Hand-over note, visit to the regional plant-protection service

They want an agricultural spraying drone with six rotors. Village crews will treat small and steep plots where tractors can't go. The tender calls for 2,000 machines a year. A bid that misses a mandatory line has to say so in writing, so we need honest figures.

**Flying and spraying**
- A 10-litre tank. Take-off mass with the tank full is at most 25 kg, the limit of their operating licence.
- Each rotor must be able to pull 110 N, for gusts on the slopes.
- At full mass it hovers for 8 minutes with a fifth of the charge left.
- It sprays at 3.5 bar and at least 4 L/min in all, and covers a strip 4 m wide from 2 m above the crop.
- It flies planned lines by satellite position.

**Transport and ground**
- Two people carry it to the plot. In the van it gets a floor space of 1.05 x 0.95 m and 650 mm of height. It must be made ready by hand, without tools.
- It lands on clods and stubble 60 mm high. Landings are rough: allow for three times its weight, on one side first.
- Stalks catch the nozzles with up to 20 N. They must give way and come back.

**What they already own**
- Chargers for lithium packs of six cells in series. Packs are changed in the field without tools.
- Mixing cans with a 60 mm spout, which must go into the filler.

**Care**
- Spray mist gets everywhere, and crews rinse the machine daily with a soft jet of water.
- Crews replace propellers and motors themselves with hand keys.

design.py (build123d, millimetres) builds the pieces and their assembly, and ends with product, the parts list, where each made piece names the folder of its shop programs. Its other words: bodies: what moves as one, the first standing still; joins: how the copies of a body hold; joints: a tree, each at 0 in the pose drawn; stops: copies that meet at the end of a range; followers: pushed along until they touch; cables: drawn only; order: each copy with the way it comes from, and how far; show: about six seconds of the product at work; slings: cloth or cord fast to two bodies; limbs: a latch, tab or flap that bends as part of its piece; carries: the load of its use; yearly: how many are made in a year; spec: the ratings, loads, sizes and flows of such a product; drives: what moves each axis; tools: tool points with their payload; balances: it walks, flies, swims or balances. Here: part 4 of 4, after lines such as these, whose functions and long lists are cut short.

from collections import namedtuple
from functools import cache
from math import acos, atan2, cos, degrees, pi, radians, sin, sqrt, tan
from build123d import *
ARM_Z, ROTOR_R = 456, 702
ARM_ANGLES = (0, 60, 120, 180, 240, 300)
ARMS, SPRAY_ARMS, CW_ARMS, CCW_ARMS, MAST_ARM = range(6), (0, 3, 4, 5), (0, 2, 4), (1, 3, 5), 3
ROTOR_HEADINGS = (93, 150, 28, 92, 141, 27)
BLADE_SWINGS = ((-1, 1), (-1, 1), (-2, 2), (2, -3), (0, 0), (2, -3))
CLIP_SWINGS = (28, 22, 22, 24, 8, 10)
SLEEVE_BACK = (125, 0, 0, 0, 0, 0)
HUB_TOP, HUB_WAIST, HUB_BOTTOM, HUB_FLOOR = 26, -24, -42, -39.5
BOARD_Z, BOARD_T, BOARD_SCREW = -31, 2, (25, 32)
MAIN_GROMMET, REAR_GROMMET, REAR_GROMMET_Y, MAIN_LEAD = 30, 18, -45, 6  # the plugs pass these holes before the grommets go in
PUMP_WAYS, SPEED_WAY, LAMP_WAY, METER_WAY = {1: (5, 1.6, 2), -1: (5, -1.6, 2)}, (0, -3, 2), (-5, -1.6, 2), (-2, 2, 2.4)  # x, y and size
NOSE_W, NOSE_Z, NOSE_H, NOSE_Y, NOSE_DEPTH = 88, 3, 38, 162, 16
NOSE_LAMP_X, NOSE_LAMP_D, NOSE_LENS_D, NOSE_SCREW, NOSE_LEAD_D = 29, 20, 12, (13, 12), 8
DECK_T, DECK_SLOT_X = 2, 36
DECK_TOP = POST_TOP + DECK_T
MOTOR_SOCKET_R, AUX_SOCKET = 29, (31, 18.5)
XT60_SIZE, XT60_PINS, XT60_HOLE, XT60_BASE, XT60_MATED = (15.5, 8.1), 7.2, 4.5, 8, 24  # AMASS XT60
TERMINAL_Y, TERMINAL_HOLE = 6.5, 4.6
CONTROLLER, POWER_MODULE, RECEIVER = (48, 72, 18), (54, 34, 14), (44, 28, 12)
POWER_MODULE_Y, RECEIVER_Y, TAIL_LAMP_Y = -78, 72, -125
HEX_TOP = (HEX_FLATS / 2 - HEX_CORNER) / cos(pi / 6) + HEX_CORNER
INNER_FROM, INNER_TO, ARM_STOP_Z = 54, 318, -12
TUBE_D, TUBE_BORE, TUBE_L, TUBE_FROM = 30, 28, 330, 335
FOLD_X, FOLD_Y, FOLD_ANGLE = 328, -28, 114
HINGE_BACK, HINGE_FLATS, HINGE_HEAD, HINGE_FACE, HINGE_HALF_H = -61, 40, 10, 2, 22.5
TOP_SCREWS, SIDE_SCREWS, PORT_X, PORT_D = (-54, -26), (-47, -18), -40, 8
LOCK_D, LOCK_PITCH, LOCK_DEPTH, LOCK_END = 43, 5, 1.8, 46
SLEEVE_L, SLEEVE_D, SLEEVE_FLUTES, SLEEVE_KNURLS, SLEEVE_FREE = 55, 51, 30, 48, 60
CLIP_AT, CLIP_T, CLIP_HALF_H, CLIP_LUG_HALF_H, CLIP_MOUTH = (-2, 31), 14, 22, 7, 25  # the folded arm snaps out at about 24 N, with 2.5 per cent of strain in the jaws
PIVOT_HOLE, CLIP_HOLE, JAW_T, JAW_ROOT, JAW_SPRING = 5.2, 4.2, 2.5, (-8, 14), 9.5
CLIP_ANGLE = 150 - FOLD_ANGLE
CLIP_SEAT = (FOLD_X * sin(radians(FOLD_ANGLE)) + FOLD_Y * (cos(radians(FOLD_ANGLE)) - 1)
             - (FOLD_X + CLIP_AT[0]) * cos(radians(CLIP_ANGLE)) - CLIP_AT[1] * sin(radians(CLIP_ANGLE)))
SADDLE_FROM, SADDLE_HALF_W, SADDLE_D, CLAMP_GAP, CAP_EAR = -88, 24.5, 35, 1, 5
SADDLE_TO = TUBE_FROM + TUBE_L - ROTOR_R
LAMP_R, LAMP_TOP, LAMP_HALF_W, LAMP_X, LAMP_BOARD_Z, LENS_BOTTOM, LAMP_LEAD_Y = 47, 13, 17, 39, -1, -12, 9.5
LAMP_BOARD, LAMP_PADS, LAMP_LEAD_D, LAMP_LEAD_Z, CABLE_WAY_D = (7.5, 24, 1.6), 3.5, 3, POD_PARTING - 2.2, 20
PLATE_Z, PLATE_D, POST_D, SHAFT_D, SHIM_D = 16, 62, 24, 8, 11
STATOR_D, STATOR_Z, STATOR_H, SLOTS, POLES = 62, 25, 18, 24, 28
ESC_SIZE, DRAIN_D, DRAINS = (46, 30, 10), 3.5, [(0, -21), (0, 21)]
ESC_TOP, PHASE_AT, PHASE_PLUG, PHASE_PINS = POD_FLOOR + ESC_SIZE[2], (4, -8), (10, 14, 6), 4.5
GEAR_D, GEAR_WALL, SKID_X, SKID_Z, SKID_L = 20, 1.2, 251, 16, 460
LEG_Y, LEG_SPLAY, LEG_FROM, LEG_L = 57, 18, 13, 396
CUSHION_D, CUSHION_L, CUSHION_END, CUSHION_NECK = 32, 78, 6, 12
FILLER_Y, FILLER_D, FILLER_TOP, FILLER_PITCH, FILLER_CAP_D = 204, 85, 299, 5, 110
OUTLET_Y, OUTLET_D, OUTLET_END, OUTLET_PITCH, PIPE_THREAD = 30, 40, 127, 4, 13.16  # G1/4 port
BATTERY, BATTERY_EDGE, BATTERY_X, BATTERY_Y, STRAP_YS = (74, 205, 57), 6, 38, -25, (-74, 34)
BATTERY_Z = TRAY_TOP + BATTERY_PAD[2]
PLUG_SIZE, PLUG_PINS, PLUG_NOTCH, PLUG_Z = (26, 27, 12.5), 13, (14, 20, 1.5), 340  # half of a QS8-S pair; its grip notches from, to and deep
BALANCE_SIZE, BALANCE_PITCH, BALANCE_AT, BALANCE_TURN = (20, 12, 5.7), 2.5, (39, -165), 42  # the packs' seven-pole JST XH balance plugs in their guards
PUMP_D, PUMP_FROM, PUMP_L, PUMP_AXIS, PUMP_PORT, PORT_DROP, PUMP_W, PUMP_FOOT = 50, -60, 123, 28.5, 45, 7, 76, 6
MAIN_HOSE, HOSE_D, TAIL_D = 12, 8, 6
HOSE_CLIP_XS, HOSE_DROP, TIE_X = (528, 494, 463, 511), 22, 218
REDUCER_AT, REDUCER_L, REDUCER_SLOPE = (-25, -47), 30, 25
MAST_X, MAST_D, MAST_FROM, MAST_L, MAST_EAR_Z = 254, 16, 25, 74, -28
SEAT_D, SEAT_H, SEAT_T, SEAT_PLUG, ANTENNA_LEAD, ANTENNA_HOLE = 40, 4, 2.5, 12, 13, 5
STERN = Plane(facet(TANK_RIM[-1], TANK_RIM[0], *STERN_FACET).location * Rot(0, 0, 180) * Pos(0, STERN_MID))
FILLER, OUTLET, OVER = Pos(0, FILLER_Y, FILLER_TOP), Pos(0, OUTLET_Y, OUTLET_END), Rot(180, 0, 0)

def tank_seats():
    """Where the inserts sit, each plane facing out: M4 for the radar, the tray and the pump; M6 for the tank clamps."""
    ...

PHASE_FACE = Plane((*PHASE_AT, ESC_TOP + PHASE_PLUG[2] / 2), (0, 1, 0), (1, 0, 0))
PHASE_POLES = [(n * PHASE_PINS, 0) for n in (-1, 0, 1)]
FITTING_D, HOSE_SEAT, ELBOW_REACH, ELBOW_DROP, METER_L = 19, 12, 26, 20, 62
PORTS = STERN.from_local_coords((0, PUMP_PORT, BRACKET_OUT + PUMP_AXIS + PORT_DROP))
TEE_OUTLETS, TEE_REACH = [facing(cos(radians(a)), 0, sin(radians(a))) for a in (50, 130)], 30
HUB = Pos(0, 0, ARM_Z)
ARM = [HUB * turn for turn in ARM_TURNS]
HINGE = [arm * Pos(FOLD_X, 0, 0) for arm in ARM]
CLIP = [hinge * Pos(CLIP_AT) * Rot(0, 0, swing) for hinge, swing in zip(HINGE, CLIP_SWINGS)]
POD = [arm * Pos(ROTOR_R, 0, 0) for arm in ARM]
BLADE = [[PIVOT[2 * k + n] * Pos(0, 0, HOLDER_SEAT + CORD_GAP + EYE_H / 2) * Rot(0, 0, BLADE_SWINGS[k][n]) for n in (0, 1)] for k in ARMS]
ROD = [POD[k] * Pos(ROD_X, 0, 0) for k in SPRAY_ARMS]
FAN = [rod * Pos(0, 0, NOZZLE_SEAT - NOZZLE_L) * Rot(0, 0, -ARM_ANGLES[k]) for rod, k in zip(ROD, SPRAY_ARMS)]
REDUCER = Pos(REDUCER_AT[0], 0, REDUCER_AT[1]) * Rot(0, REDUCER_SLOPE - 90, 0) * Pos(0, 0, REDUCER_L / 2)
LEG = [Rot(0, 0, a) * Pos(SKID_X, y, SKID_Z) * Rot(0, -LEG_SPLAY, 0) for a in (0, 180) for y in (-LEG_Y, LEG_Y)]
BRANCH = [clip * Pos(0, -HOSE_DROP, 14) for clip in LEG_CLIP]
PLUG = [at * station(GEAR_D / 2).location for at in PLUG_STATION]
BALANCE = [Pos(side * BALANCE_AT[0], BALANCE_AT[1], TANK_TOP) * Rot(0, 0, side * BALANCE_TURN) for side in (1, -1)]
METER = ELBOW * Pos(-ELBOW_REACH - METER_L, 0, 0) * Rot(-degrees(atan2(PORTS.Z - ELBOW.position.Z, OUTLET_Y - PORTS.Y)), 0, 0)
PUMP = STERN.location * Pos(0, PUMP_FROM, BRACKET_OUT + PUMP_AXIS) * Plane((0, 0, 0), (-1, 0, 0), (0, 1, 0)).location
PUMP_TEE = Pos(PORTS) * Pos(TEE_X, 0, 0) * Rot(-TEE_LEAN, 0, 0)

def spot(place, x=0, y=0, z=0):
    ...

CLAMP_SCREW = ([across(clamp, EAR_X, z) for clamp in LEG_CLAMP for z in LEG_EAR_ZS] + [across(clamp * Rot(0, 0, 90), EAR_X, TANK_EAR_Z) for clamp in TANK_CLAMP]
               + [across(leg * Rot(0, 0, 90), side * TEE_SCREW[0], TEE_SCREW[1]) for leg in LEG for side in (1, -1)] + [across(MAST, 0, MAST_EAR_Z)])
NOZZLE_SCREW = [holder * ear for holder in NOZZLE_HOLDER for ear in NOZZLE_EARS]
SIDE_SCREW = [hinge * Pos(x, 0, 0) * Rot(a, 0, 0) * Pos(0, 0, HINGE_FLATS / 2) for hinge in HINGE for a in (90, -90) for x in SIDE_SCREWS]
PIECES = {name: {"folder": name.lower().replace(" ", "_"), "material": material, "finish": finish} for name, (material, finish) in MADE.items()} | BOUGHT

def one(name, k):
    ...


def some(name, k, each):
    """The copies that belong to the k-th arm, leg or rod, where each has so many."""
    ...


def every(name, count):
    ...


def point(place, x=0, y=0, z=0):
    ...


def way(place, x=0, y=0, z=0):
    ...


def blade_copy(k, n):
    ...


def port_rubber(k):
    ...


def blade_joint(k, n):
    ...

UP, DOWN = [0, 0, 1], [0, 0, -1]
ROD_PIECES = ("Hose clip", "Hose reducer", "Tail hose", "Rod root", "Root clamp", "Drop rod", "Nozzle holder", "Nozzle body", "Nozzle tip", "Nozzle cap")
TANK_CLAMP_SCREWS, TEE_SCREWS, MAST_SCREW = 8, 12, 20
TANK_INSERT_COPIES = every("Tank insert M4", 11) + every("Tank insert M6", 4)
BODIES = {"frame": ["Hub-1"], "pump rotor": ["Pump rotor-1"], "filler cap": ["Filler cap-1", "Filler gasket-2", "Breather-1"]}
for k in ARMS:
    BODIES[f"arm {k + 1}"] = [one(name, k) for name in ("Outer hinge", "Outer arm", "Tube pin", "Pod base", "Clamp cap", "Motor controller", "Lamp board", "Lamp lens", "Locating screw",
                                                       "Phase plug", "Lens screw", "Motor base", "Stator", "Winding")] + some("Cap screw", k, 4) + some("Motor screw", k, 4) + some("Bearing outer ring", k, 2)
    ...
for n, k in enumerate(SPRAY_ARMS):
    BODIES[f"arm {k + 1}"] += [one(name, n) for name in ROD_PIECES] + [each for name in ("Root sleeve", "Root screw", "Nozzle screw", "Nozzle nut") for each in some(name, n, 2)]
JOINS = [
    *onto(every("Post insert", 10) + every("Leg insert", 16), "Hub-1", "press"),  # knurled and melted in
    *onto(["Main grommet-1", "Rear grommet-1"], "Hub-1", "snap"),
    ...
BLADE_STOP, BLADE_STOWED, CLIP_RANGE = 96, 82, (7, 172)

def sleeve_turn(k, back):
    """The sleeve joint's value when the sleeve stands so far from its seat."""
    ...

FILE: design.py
def ready_to_fold(k):
    """Sleeve off its thread, holder across the arm, blades laid back along it, clip turned out."""
    return {f"sleeve {k + 1}": sleeve_turn(k, SLEEVE_FREE), f"rotor {k + 1}": (ARM_ANGLES[k] + 90 - ROTOR_HEADINGS[k] + 180) % 360 - 180,
            blade_joint(k, 0): BLADE_STOWED - BLADE_SWINGS[k][0], blade_joint(k, 1): -BLADE_STOWED - BLADE_SWINGS[k][1], f"clip {k + 1}": CLIP_ANGLE - CLIP_SWINGS[k]}


def hinge_joint(name, on, moves, place, **more):
    return {"name": name, "type": "hinge", "on": on, "moves": moves, "at": point(place), "axis": way(place, z=1), **more}


JOINTS = [hinge_joint("pump", "frame", "pump rotor", PUMP),
          {"name": "filler cap", "type": "screw", "on": "frame", "moves": "filler cap", "at": point(FILLER), "axis": UP, "pitch": FILLER_PITCH, "range": [0, 1260], "comes_out": True}]
STOPS, JAWS, FOLLOWERS, DRIVES = [], [], [], [{"joint": "pump", "by": ["Pump-1", "Pump rotor-1"], "rated": 0.16, "peak": 0.4, "speed": 21000}]
for k in ARMS:
    arm, rotor, sleeve, clip, following = f"arm {k + 1}", f"rotor {k + 1}", f"sleeve {k + 1}", f"clip {k + 1}", (k - 1) % 6
    JOINTS += [
        hinge_joint(f"fold {k + 1}", "frame", arm, HINGE[k] * Pos(0, FOLD_Y) * OVER, range=[0, FOLD_ANGLE],
                    after=ready_to_fold(k) | ready_to_fold(following) | ready_to_fold((k - 2) % 6) | {f"fold {following + 1}": 75}),
        {"name": sleeve, "type": "screw", "on": arm, "moves": sleeve, "at": point(HINGE[k], HINGE_HEAD), "axis": way(ARM[k], 1), "pitch": LOCK_PITCH,
         "range": [sleeve_turn(k, 0), sleeve_turn(k, max(SLEEVE_FREE, SLEEVE_BACK[k]))], "comes_out": True},
        hinge_joint(clip, "frame", clip, CLIP[k], range=[end - CLIP_SWINGS[k] for end in CLIP_RANGE], holds_by=[one("Inner hinge", k), one("Stowage clip", k)]),
        hinge_joint(rotor, arm, rotor, POD[k] * Pos(0, 0, STATOR_Z)),
        *(hinge_joint(blade_joint(k, n), rotor, blade_joint(k, n), BLADE[k][n], range=[-BLADE_STOP - swing, BLADE_STOP - swing],
                      holds_by=[one("Blade O-ring", 2 * k + n), blade_copy(k, n)]) for n, swing in enumerate(BLADE_SWINGS[k])),
    ]
    STOPS += [{"joint": f"fold {k + 1}", "at": 0, "between": [one("Outer hinge", k), one("Inner hinge", k)]},
              {"joint": f"fold {k + 1}", "at": FOLD_ANGLE, "between": [one("Outer arm", k), one("Stowage clip", following)]}]
    # A clip's jaws spring apart as the next arm's tube goes in
    for side, jaw in ((1, f"upper jaw {following + 1}"), (-1, f"lower jaw {following + 1}")):
        x, (z0, z1) = CLIP_SEAT + JAW_ROOT[0], sorted((10 * side, 25 * side))
        JAWS.append({"name": jaw, "of": one("Stowage clip", following), "box": [[x, -CLIP_T, z0], [CLIP_SEAT + TUBE_D, CLIP_T, z1]],
                     "at": point(CLIP[following], x, 0, side * JAW_ROOT[1]), "axis": way(CLIP[following], y=-side), "range": [0, JAW_SPRING]})
        FOLLOWERS.append({"joint": jaw, "between": [jaw, one("Outer arm", k)], "toward": -1})
    # 160 rpm/V gives 0.060 N m an ampere: 27 A for good, 59 A at the peak, 6200 rpm
    DRIVES.append({"joint": rotor, "by": [one("Stator", k), one("Magnet ring", k)], "rated": 1.6, "peak": 3.5, "speed": 37200})


# ---------------------------------------------------------------- cables and hoses

RED, JET, GREY, CLEAR_HOSE = "#8f1d16 plastic", "black rubber", "dark grey plastic", "#ddd8c4 plastic"
POLES_OF = ((1, RED), (-1, JET))
PLUG_TOP = BOARD_Z + BOARD_T + XT60_MATED
PORT_Z, MODULE_Z = DECK_TOP + CONTROLLER[2] / 2, DECK_TOP + 7
MODULE_FACE, CONTROLLER_END, CONTROLLER_SIDE = POWER_MODULE_Y + POWER_MODULE[1] / 2, CONTROLLER[1] / 2, CONTROLLER[0] / 2 + 1.5
WORLD = Pos()
SLACK_XS, SLACK_CORNER, SLACK_BEND = range(96, 253, 26), 24, 13


def via(place, *points, body="frame"):
    return [(body, spot(place, *p)) for p in points]


def cable(d, finish, through):
    return {"d": d, "finish": finish, "through": [[body, [round(v, 2) for v in p], [round(v, 4) for v in heading.normalized()]] for body, p, heading in through]}


def lead(d, finish, corners, radius=0):
    """A lead along straight runs, bent at each corner to four diameters or to the given radius."""
    points = [p for _, p in corners]
    runs = [b - a for a, b in zip(points, points[1:])]
    wish = [0] + [(radius or 4 * d) * tan(radians(a.get_angle(b)) / 2) for a, b in zip(runs, runs[1:])] + [0]
    room = [min(1, run.length / max(a + b, 0.01)) for run, a, b in zip(runs, wish, wish[1:])]
    through = [(*corners[0], runs[0])]
    for n, (body, p) in enumerate(corners[1:-1], 1):
        reach = wish[n] * min(room[n - 1], room[n])
        through += [(body, p - runs[n - 1].normalized() * reach, runs[n - 1]), (body, p + runs[n].normalized() * reach, runs[n])]
    through.append((*corners[-1], runs[-1]))
    apart = [b for a, b in zip(through, through[1:-1]) if (b[1] - a[1]).length > 1.5 and (b[1] - points[-1]).length > 1.5]
    return cable(d, finish, [through[0], *apart, through[-1]])


def along_arm(k, y, start_z):
    """Through both tubes and over the tube pin to the motor controller; it snakes in the inner arm, for the 50 mm that the fold draws out."""
    arm, z = f"arm {k + 1}", 5
    slack = [(x, y, -SLACK_CORNER * (-1) ** n) for n, x in enumerate(SLACK_XS)]
    return (via(ARM[k], (SLACK_XS[0] - 18, y, start_z), *slack, (SLACK_XS[-1] + 16, y, z), (FOLD_X - 12, y, z)) + via(ARM[k], (FOLD_X + 12, y, z), body=arm)
            + via(POD[k], (SADDLE_FROM, y, z), (SADDLE_TO - 10, 0.8 * y, -5), (-ESC_SIZE[0] / 2, 0.8 * y, -5), body=arm))


def from_controller(side, y, z):
    """Out of a socket on the flight controller's side, and down through the deck."""
    return via(HUB, (side * CONTROLLER_SIDE, y, PORT_Z), (side * DECK_SLOT_X, y, PORT_Z), (side * DECK_SLOT_X, y, z))


def rotor_leads(k):
    arm, pin = f"arm {k + 1}", XT60_PINS / 2
    side, port_y, beside = ((1, 12, 8), (1, 28, -8), (-1, 28, 8), (-1, 12, -8), (-1, -28, -8), (1, -28, 8))[k]
    leads = [lead(4, colour, via(ARM[k], (MOTOR_SOCKET_R, s * pin, PLUG_TOP), (MOTOR_SOCKET_R, s * pin, 10.5)) + along_arm(k, s * pin, 10.5), SLACK_BEND) for s, colour in POLES_OF]
    leads.append(lead(2.4, GREY, from_controller(side, port_y, 4) + via(ARM[k], (INNER_FROM + 5, beside, 4)) + along_arm(k, beside, 4), SLACK_BEND))
    # The phase leads loop round the shaft's nut, so that the motor lifts 50 mm clear of the tub while they are plugged in
    for (pole, _), (x, y) in zip(PHASE_POLES, ((23.5, -1.5), (21, 0), (18.5, 1.5))):
        out, back, end, z = 13 - 0.6 * pole, -17 + 0.6 * pole, PHASE_AT[1] + pole, PHASE_FACE.origin.Z
        leads.append(lead(2.5, JET, via(POD[k], (x, y, STATOR_Z - 3), (x, y, 7), (x - 7, out, 4), (back, out, z), (back, end, z), (PHASE_AT[0] - PHASE_PLUG[0], end, z), body=arm), 7.5))
    for s, colour in POLES_OF:
        y, z, x = LAMP_LEAD_Y + 0.55 * s, LAMP_LEAD_Z, LAMP_X + s * LAMP_PADS / 2
        leads.append(lead(1, colour, via(POD[k], (ESC_SIZE[0] / 2, y, z), (x, y, z), (x, y, LAMP_BOARD_Z), body=arm)))
    return leads


def out_of_hub(way, top):
    """Down through the deck and through one way of the rear grommet."""
    x, y, _ = way
    return via(HUB, (x, REAR_GROMMET_Y + y, top), (x, REAR_GROMMET_Y + y, HUB_BOTTOM - 22))


def down_the_side(side, shift):
    return via(WORLD, *((side * x, y - shift, z) for x, y, z in ((112, -86, 392), (142, -90, 280), (156, -86, 196))))


def hub_leads():
    pin, (ax, ay), nose_z = XT60_PINS / 2, AUX_SOCKET, NOSE_Z + NOSE_SCREW[1]
    to_pump = lambda s: via(WORLD, (72 - 2 * s, -92 + 2 * s, 153)) + via(PUMP, (52 - 2 * s, -4, 66 + 3 * s), (PUMP_D / 2 - 0.4, -4, 66 + 3 * s))
    leads = []
    for s, colour in POLES_OF:
        leads += [
            lead(1.6, colour, via(HUB, (ax, ay + s * pin, PLUG_TOP), (ax, ay + s * pin, 47 - s), (ax, 95, 44 - s), (2, 135, nose_z - s), (2, NOSE_Y + 3, nose_z - s))),
            lead(1.6, colour, via(HUB, (-ax, s * pin - ay, PLUG_TOP), (-ax, s * pin - ay, 47 + s), (s - 20, -46, MODULE_Z), (s - 20, MODULE_FACE, MODULE_Z))),
            lead(2, colour, via(HUB, (ax, s * pin - ay, PLUG_TOP), (ax, s * pin - ay, 18)) + out_of_hub(PUMP_WAYS[s], 18) + down_the_side(1, -2 * s) + to_pump(s)),
        ]
    return leads + [
        lead(2, GREY, via(HUB, (SPEED_WAY[0], MODULE_FACE, MODULE_Z)) + out_of_hub(SPEED_WAY, MODULE_Z) + down_the_side(1, 0) + to_pump(0)),
        lead(2, GREY, via(HUB, (LAMP_WAY[0], -CONTROLLER_END, MODULE_Z)) + out_of_hub(LAMP_WAY, MODULE_Z)
             + via(HUB, (0, TAIL_LAMP_Y + 25, HUB_BOTTOM - 2.5), (0, TAIL_LAMP_Y + 10, HUB_BOTTOM - 2.5))),
        lead(2.4, JET, via(HUB, (METER_WAY[0], -CONTROLLER_END, MODULE_Z)) + out_of_hub(METER_WAY, MODULE_Z) + down_the_side(-1, 0) + via(METER, (33, -60, 0), (33, -18, 0))),
        lead(3, JET, via(HUB, (12, MODULE_FACE, MODULE_Z), (12, -CONTROLLER_END, MODULE_Z))),
        *(lead(2.4, GREY, via(HUB, (x, RECEIVER_Y - RECEIVER[1] / 2, MODULE_Z), (x, CONTROLLER_END, MODULE_Z))) for x in (-6, 6)),
        lead(3, JET, via(HUB, (-1.5, RECEIVER_Y + RECEIVER[1] / 2, MODULE_Z), (-1.5, 102, MODULE_Z), (-1.5, 135, nose_z), (-1.5, NOSE_Y + 3, nose_z))),
        lead(3, JET, from_controller(-1, -12, -8) + via(ARM[MAST_ARM], (INNER_FROM + 10, 9, -8), (MAST_X, 9, -8), (FOLD_X + PORT_X, 0, -4), (FOLD_X + PORT_X, 0, 40),
                                                       (FOLD_X + PORT_X - 4, 0, 50), (MAST_X + ANTENNA_LEAD + 3, 0, 69), (MAST_X + ANTENNA_LEAD, 0, 78),
                                                       (MAST_X + ANTENNA_LEAD, 0, MAST_FROM + MAST_L + SEAT_H))),
    ]


def battery_leads():
    """Each pack's pair leaves its outer side and droops to its plug; above the plugs, one lead links the packs and two rise to the board."""
    leads, rear, reach, pin = [], BATTERY_Y - BATTERY[1] / 2, PLUG_SIZE[1], PLUG_PINS / 2

    def from_plug(side, fore, end, run):
        """Out of the front (1) or rear (-1) pole, at the plug's upper (1) or lower (-1) end."""
        return via(PLUG[side < 0], *((-side * fore * pin, end * y, PLUG_SIZE[2] / 2) for y in (reach, reach + run)))

    for side, main in POLES_OF:
        for fore in (1, -1):
            y, z = rear + 27 + 4.5 * fore, BATTERY_Z + 11
            out = via(WORLD, (side * (BATTERY_X + BATTERY[0] / 2), y, z), (side * (116 - 6 * fore), y, z))
            leads.append(lead(MAIN_LEAD, RED if fore == side else JET, out + from_plug(side, fore, -1, 24)[::-1]))
        rise = from_plug(side, 1, 1, 30)
        top = rise[-1][1].Z
        leads.append(lead(MAIN_LEAD, main, rise + via(WORLD, (0, side * TERMINAL_Y, top), (0, side * TERMINAL_Y, ARM_Z + BOARD_Z))))
        tail = via(BALANCE[side < 0], *((0, BALANCE_SIZE[1] / 2 + run, BALANCE_SIZE[2] / 2) for run in (0, 10)))
        leads.append(lead(4, JET, tail + via(WORLD, (side * 21, rear - 8, BATTERY_Z + 20), (side * 21, rear, BATTERY_Z + 20))))
    return leads + [lead(MAIN_LEAD, JET, from_plug(1, -1, 1, 47) + from_plug(-1, -1, 1, 47)[::-1])]


def hoses():
    outlet = lambda n, out: ("frame", spot(PUMP_TEE * TEE_OUTLETS[n].location, z=TEE_REACH + out))
    into = lambda n: via(BRANCH[n], (0, 0, -44), (0, 0, -24))
    lines = [[outlet(0, -HOSE_SEAT), outlet(0, 0), outlet(0, 25)] + via(WORLD, (172, -94, 208)) + into(0),
             [outlet(1, -HOSE_SEAT), outlet(1, 0), outlet(1, 14)] + via(WORLD, (28, -102, 137), (-35, -102, 137), (-105, -128, 122), (-168, -108, 150), (-184, -92, 215)) + into(1)]
    for n, k in enumerate(SPRAY_ARMS):
        side, arm, tie = 1 if k in (0, 5) else -1, f"arm {k + 1}", -HEX_TOP - 5.5
        tee = BRANCH[side < 0]
        start = (via(tee, (0, 0, 24), (0, 0, 52)) + via(WORLD, (side * 178, -68, 402)) + via(ARM[k], (TIE_X - 34, 0, tie - 6)) if k in (0, 3) else
                 via(tee, (0, -24, 0), (0, -56, 0)) + via(WORLD, (side * 96, -128, 365)) + via(ARM[k], (TIE_X - 34, 0, tie - 6)))
        lines.append(start + via(ARM[k], (TIE_X - 8, 0, tie), (TIE_X + 12, 0, tie), (MAST_X, 0, -42), (FOLD_X - 30, 0, -42))
                     + via(ARM[k], (FOLD_X + 75, 0, -42), (HOSE_CLIP_XS[n] - 12, 0, -HOSE_DROP - 9 * (SLEEVE_BACK[k] > 0)), (HOSE_CLIP_XS[n] + 3, 0, -HOSE_DROP), body=arm)
                     + via(ROD[n] * REDUCER, (0, 0, REDUCER_L / 2 + 24), (0, 0, REDUCER_L / 2 + 2), body=arm))
    return [lead(HOSE_D, CLEAR_HOSE, line, 50) for line in lines]


# Rails and leads
# 44.4 V (50.4 V full): two packs in series, each with a 200 A slow fuse inside, through their QS8-S plugs (150 A, 300 A peak) and short 8 AWG silicone leads
#   to the varnished distribution board. The flight controller caps the joint throttle at 250 A.
#   Pulling either plug cuts all drives; in flight the pilot disarms by radio. There is no other stop, and no brake, encoder or fan.
#   Rotors 1 to 6: XT60 socket, 12 AWG pair inside the arm, 80 A controller in the pod, three phase leads with a 60 A plug; 12 A in hover, 59 A peak.
#   Pump: 5 A fuse, XT60 socket, pair through the rear grommet, its own controller, 2.5 A at most.
#   Nose camera and lamps, 0.2 A, and power module, 0.3 A: a 2 A fuse and an XT60 socket each. The spare socket has a 5 A fuse and a cap.
#   These four are 58 V blade fuses that break 1000 A; a short in a branch draws about 570 A.
# 5 V, 3 A from the power module: flight controller, and through it receiver, antenna, flow meter and tail lamp, 2 A in all.
# 5 V, 0.1 A from each motor controller: the pod's lamp board.
# Signals, each a lead of several cores: six throttles, command and telemetry, antenna (through the hinge's port), flow meter, pump speed,
#   tail lamp from the flight controller, and the camera's video and lamp switching to the receiver, which links them to the pilot.
CABLES = [*(each for k in ARMS for each in rotor_leads(k)), *hub_leads(), *battery_leads(), *hoses()]


# ---------------------------------------------------------------- order of assembly

def put(names, toward=None, travel=30):
    return {"put": [names] if isinstance(names, str) else names, **({"from": toward, "travel": travel} if toward else {})}


def screwed(name, place, pitch, travel):
    return put(name, way(place, z=1), travel) | {"lead": pitch, "at": point(place)}


def laid(names, how):
    return {**put(names), "in_place": how}


def group(name, steps, toward, travel):
    return [{"group": name, "steps": steps}, put("@" + name, toward, travel)]


def clamped(first, count=1):
    return [put(one(name, n), way(CLAMP_SCREW[n], z=side), travel) for n in range(first, first + count) for name, side, travel in (("Clamp screw", 1, 18), ("Clamp nut", -1, 8))]


def hub_steps():
    board = [put("Distribution board-1"), put(every("Power socket", 10), UP)]
    return [put("Hub-1"), put(every("Post insert", 10), UP), put(every("Leg insert", 16), DOWN), put("Tail lamp-1", DOWN),
            *group("board", board, UP, 80), put(every("Board screw", 4), UP, 80), put("Main grommet-1", DOWN)]


def gear_steps():
    steps = [put(every("Leg clamp", 4), DOWN), put(every("Leg screw", 16), DOWN, 14)]
    for n, leg in enumerate(LEG):
        down = way(leg, z=-1)
        steps += [put(one("Leg", n), down, 60), *clamped(2 * n, 2)]
        steps += [put(one("Leg clip", n // 3), down, LEG_L)] if n in (0, 3) else []
        steps += [put(one("Tank clamp", n), down, LEG_L)]
    for n in (0, 1):
        skid = [put(one("Skid", n)), *(put(one("Skid tee", 2 * n + e), way(LEG[2 * n], y=2 * e - 1), SKID_L / 2) for e in (0, 1)),
                *(put(one("Skid cushion", 2 * n + e), [0, 2 * e - 1, 0], CUSHION_L) for e in (0, 1))]
        steps += [*group(f"skid {n + 1}", skid, way(LEG[2 * n], z=-1), 50), *clamped(TEE_SCREWS + 4 * n, 4)]
    return steps


def arm_steps(k):
    out = way(ARM[k], 1)
    outer = [put(one("Outer hinge", k)), put(one("Outer arm", k), out, 70), put(one("Tube pin", k), way(ARM[k], y=1), 40)]
    steps = [put(one("Inner arm", k), out, 130), put(some("Arm screw", k, 3), UP), put(one("Root collar", k), out, 160)]
    steps += [put("Mast foot-1", out, 90), *clamped(MAST_SCREW)] if k == MAST_ARM else []
    steps += [put(one("Inner hinge", k), out, 60), put(some("Hinge top screw", k, 2), UP, 10),
              *(put(some("Hinge side screw", 2 * k + n, 2), way(SIDE_SCREW[4 * k + 2 * n], z=1), 10) for n in (0, 1)),
              put(port_rubber(k), UP), put(one("Stowage clip", k), way(ARM[k], y=1)), put(one("Clip bolt", k), UP, 55), put(one("Clip nut", k), DOWN),
              *group(f"outer arm {k + 1}", outer, out, 60), put(one("Pivot bolt", k), UP, 60), put(one("Pivot nut", k), DOWN),
              {"group": f"lock {k + 1}", "steps": [put(one("Lock sleeve", k)), put(one("Sleeve O-ring", k), way(ARM[k], -1), SLEEVE_L)]},
              screwed(f"@lock {k + 1}", HINGE[k] * Plane.YZ.location, LOCK_PITCH, TUBE_L + 10)]
    return steps + ([put(one("Hose clip", SPRAY_ARMS.index(k)), out, 190)] if k in SPRAY_ARMS else [])


def pod_steps(k):
    bell = [put(one("Bell", k)), put(one("Shaft", k), UP, 50), put(one("Magnet ring", k), DOWN, 40)]
    bearings = [[one("Bearing outer ring", 2 * k + n), one("Bearing inner ring", 2 * k + n)] for n in (0, 1)]
    motor = [put(one("Motor base", k)), put(bearings[0], DOWN), put(bearings[1], UP), put(one("Wave washer", k), UP), put([one("Stator", k), one("Winding", k)], UP),
             *group(f"bell {k + 1}", bell, UP, 50), put(one("Shaft shim", k), DOWN), put(one("Shaft nut", k), DOWN)]
    pod = [put(one("Pod base", k)), put(one("Motor controller", k), UP, 45), put(one("Lamp board", k), DOWN), put(one("Lamp lens", k), DOWN), put(one("Lens screw", k), DOWN),
           {"put": [one("Phase plug", k)], "path": [[9 * v for v in way(ARM[k], -1)], [0, 0, 30]]}, *group(f"motor {k + 1}", motor, UP, 30), put(some("Motor screw", k, 4), DOWN, 50)]
    return [*group(f"pod {k + 1}", pod, way(ARM[k], 1), 60), put(one("Locating screw", k), DOWN), put(one("Clamp cap", k), UP, 60), put(some("Cap screw", k, 4), UP)]


def tank_steps():
    out = way(STERN.location, z=1)
    pump = [put(["Pump-1", "Pump rotor-1"]), put(every("End cap screw", 3), way(PUMP, z=-1)), put(every("Pump head screw", 4), way(PUMP, z=1)),
            put("Pump bracket-1", way(STERN.location, z=-1)), put(every("Pump screw", 4), way(STERN.location, z=-1))]
    cap = [put("Filler cap-1"), put("Filler gasket-2", DOWN)]
    inlet, outlet = [put("Inlet strainer-1"), put("Filler gasket-1", DOWN, 50)], [put("Outlet strainer-1"), put("Outlet gasket-1", UP, 40)]
    tank = [put("Tank-1"), *(put(insert, way(seat.location, z=1)) for insert, seat in zip(TANK_INSERT_COPIES, sum(tank_seats(), []))),
            put("Battery tray-1", UP), put([*every("Tray washer", 2), "Tongue washer-1"], UP), put(every("Tray screw", 3), UP), put(every("Battery pad", 2), UP)]
    return [
        {"group": "tank", "steps": tank}, {"put": ["@tank"], "path": [[0, 0, 50], [0, 500, 0]]},
        # The loose clamps find their height and heading on the tank, and are tightened after it
        put(every("Tank screw", 4), DOWN), *clamped(TANK_CLAMP_SCREWS, 4),
        *group("inlet strainer", inlet, UP, 60), {"group": "filler cap", "steps": cap}, screwed("@filler cap", FILLER, FILLER_PITCH, 25), laid("Cap tether-1", "threaded"), put("Breather-1", UP),
        *group("outlet strainer", outlet, DOWN, 40), put("Outlet gasket-2", DOWN), screwed("Outlet cap-1", OUTLET * OVER, OUTLET_PITCH, 20),
        put("Outlet elbow-1", DOWN), put("Flow meter-1", [-1, 0, 0], 20),
        put(every("Pump spacer", 4), out), *group("pump", pump, out, 40), put(every("Bracket washer", 4), out, 6), put(every("Bracket screw", 4), out, 15),
        laid("Suction hose-1", "threaded"), put("Delivery hose-1", [1, 0, 0], 20), put("Pump tee-1", way(PUMP_TEE, 1), 20),
        *(put(one("Branch tee", n), way(BRANCH[n], z=1), 20) for n in (0, 1))]


def rod_steps(n):
    screws = [put(some(name, n, 2), way(NOZZLE_SCREW[2 * n], z=side), 12) for name, side in (("Nozzle screw", 1), ("Nozzle nut", -1))]
    rod = [put(one("Drop rod", n)), put(one("Nozzle holder", n), DOWN), *screws, put([one(name, n) for name in ROD_PIECES[-3:]], DOWN)]
    return [put(one("Rod root", n), DOWN), put(some("Root sleeve", n, 2), DOWN, 6), put(some("Root screw", n, 2), DOWN, 12), put(one("Root clamp", n), DOWN), *group(f"rod {n + 1}", rod, DOWN, 30),
            laid(one("Tail hose", n), "threaded"), put(one("Hose reducer", n), way(ROD[n] * REDUCER, z=1), HOSE_SEAT + 1), laid(one("Cable tie", n), "tied")]


def closing_steps():
    nose = [put("Nose panel-1"), put(["Nose camera-1"] + every("Nose lamp", 2), [0, -1, 0])]
    return [put(every("Power plug", 9) + ["Socket cap-1"], UP, 60), put("Rear grommet-1", DOWN),
            put("Deck-1", UP), put(every("Deck screw", 4), UP), put(["Flight controller-1", "Power module-1", "Receiver-1"], UP),
            *group("nose", nose, [0, 1, 0], 30), put(every("Nose screw", 2), [0, 1, 0]), put(every("Nose nut", 2), [0, -1, 0], 10),
            put("Mast-1", UP), put("Antenna seat-1", UP), put("Antenna-1", UP), put("Canopy seal-1", UP, 40), put("Canopy-1", UP, 80), put(every("Canopy screw", 6), UP)]


def propeller_steps(k):
    stack = [some("Blade bush", k, 2), some("Blade O-ring", k, 2), [blade_copy(k, 0), blade_copy(k, 1)], some("Blade washer", k, 2), one("Blade strap", k), some("Blade bolt", k, 2)]
    propeller = [put(one("Blade holder", k)), *(put(layer, UP) for layer in stack)]
    return [*group(f"propeller {k + 1}", propeller, UP, 20), put(some("Holder screw", k, 4), UP)]


ORDER = [
    *hub_steps(), *gear_steps(), *tank_steps(),
    *(step for k in ARMS for step in arm_steps(k) + pod_steps(k)),
    *(step for n in range(4) for step in rod_steps(n)),
    *closing_steps(), *(step for k in ARMS for step in propeller_steps(k)),
    *({"put": [battery], "path": [[0, 0, 25], [0, -320, 0]]} for battery in every("Battery", 2)), laid(every("Battery strap", 2), "tied"),
    *(put([one("Supply plug", n), one("Battery plug", n)], way(PLUG[n], z=1), 15) for n in (0, 1)), laid(every("Plug tie", 2), "tied"), put(every("Balance plug", 2), UP, 15),
]

STOWED = {joint: value for k in ARMS for joint, value in ready_to_fold(k).items()}
LOCKED = {joint: 0 for joint in STOWED} | {f"sleeve {k + 1}": sleeve_turn(k, 0) for k in ARMS} | {blade_joint(k, n): -BLADE_SWINGS[k][n] for k in ARMS for n in (0, 1)}
SHOW = [
    {"move": STOWED, "seconds": 0.8}, {"move": {f"fold {k + 1}": FOLD_ANGLE for k in ARMS}, "seconds": 1.2},
    {"move": {f"fold {k + 1}": 0 for k in ARMS}, "seconds": 1.2}, {"move": LOCKED, "seconds": 0.8}, {"light": True, "seconds": 0.2},
    {"move": {f"rotor {k + 1}": -2160 if k in CW_ARMS else 2160 for k in ARMS} | {"pump": 2160}, "seconds": 3, "steady": True},
]


def flow(bar, inlet, outlet, bore):
    return {"of": "water", "bar": bar, "in": inlet, "out": outlet, "bore": bore}


# The vented tank feeds the pump without pressure; the pump delivers to the four nozzles at its own.
SPRAY_BAR, PUMP_MOUTH = 3.5, PUMP_W / 2 - HOSE_SEAT - 2
FLOWS = [flow(0, point(FILLER, z=-20), point(Pos(PORTS), -PUMP_MOUTH), 5), *(flow(SPRAY_BAR, point(Pos(PORTS), PUMP_MOUTH), point(tip, z=-5), 3) for tip in FAN)]

product = {
    "name": "Agricultural spraying hexacopter, 10 L",
    "yearly": 2000,
    "pieces": PIECES,
    "bodies": BODIES,
    "joins": JOINS,
    "joints": JOINTS,
    "stops": STOPS,
    "limbs": JAWS,
    "slings": [["Cap tether-1", "frame", "filler cap"]],
    "followers": FOLLOWERS,
    "drives": DRIVES,
    "tools": [{"on": "Tank-1", "at": [0, 15, 220], "payload_kg": 10}],  # a full tank; the 25 kg take-off limit leaves about 9 kg
    "balances": True,  # it flies
    "cables": CABLES,
    "order": ORDER,
    "show": SHOW,
    "carries": [{"on": ["Tank-1"], "newtons": 98}],
    "spec": {
        "grams": 15250,
        "volts": 44.4,
        "loads": [{"on": "Pod base-2", "newtons": 110, "way": UP, "at": point(POD[1], z=PLATE_Z)}],  # one rotor's full thrust
        "flows": FLOWS,
    },
}
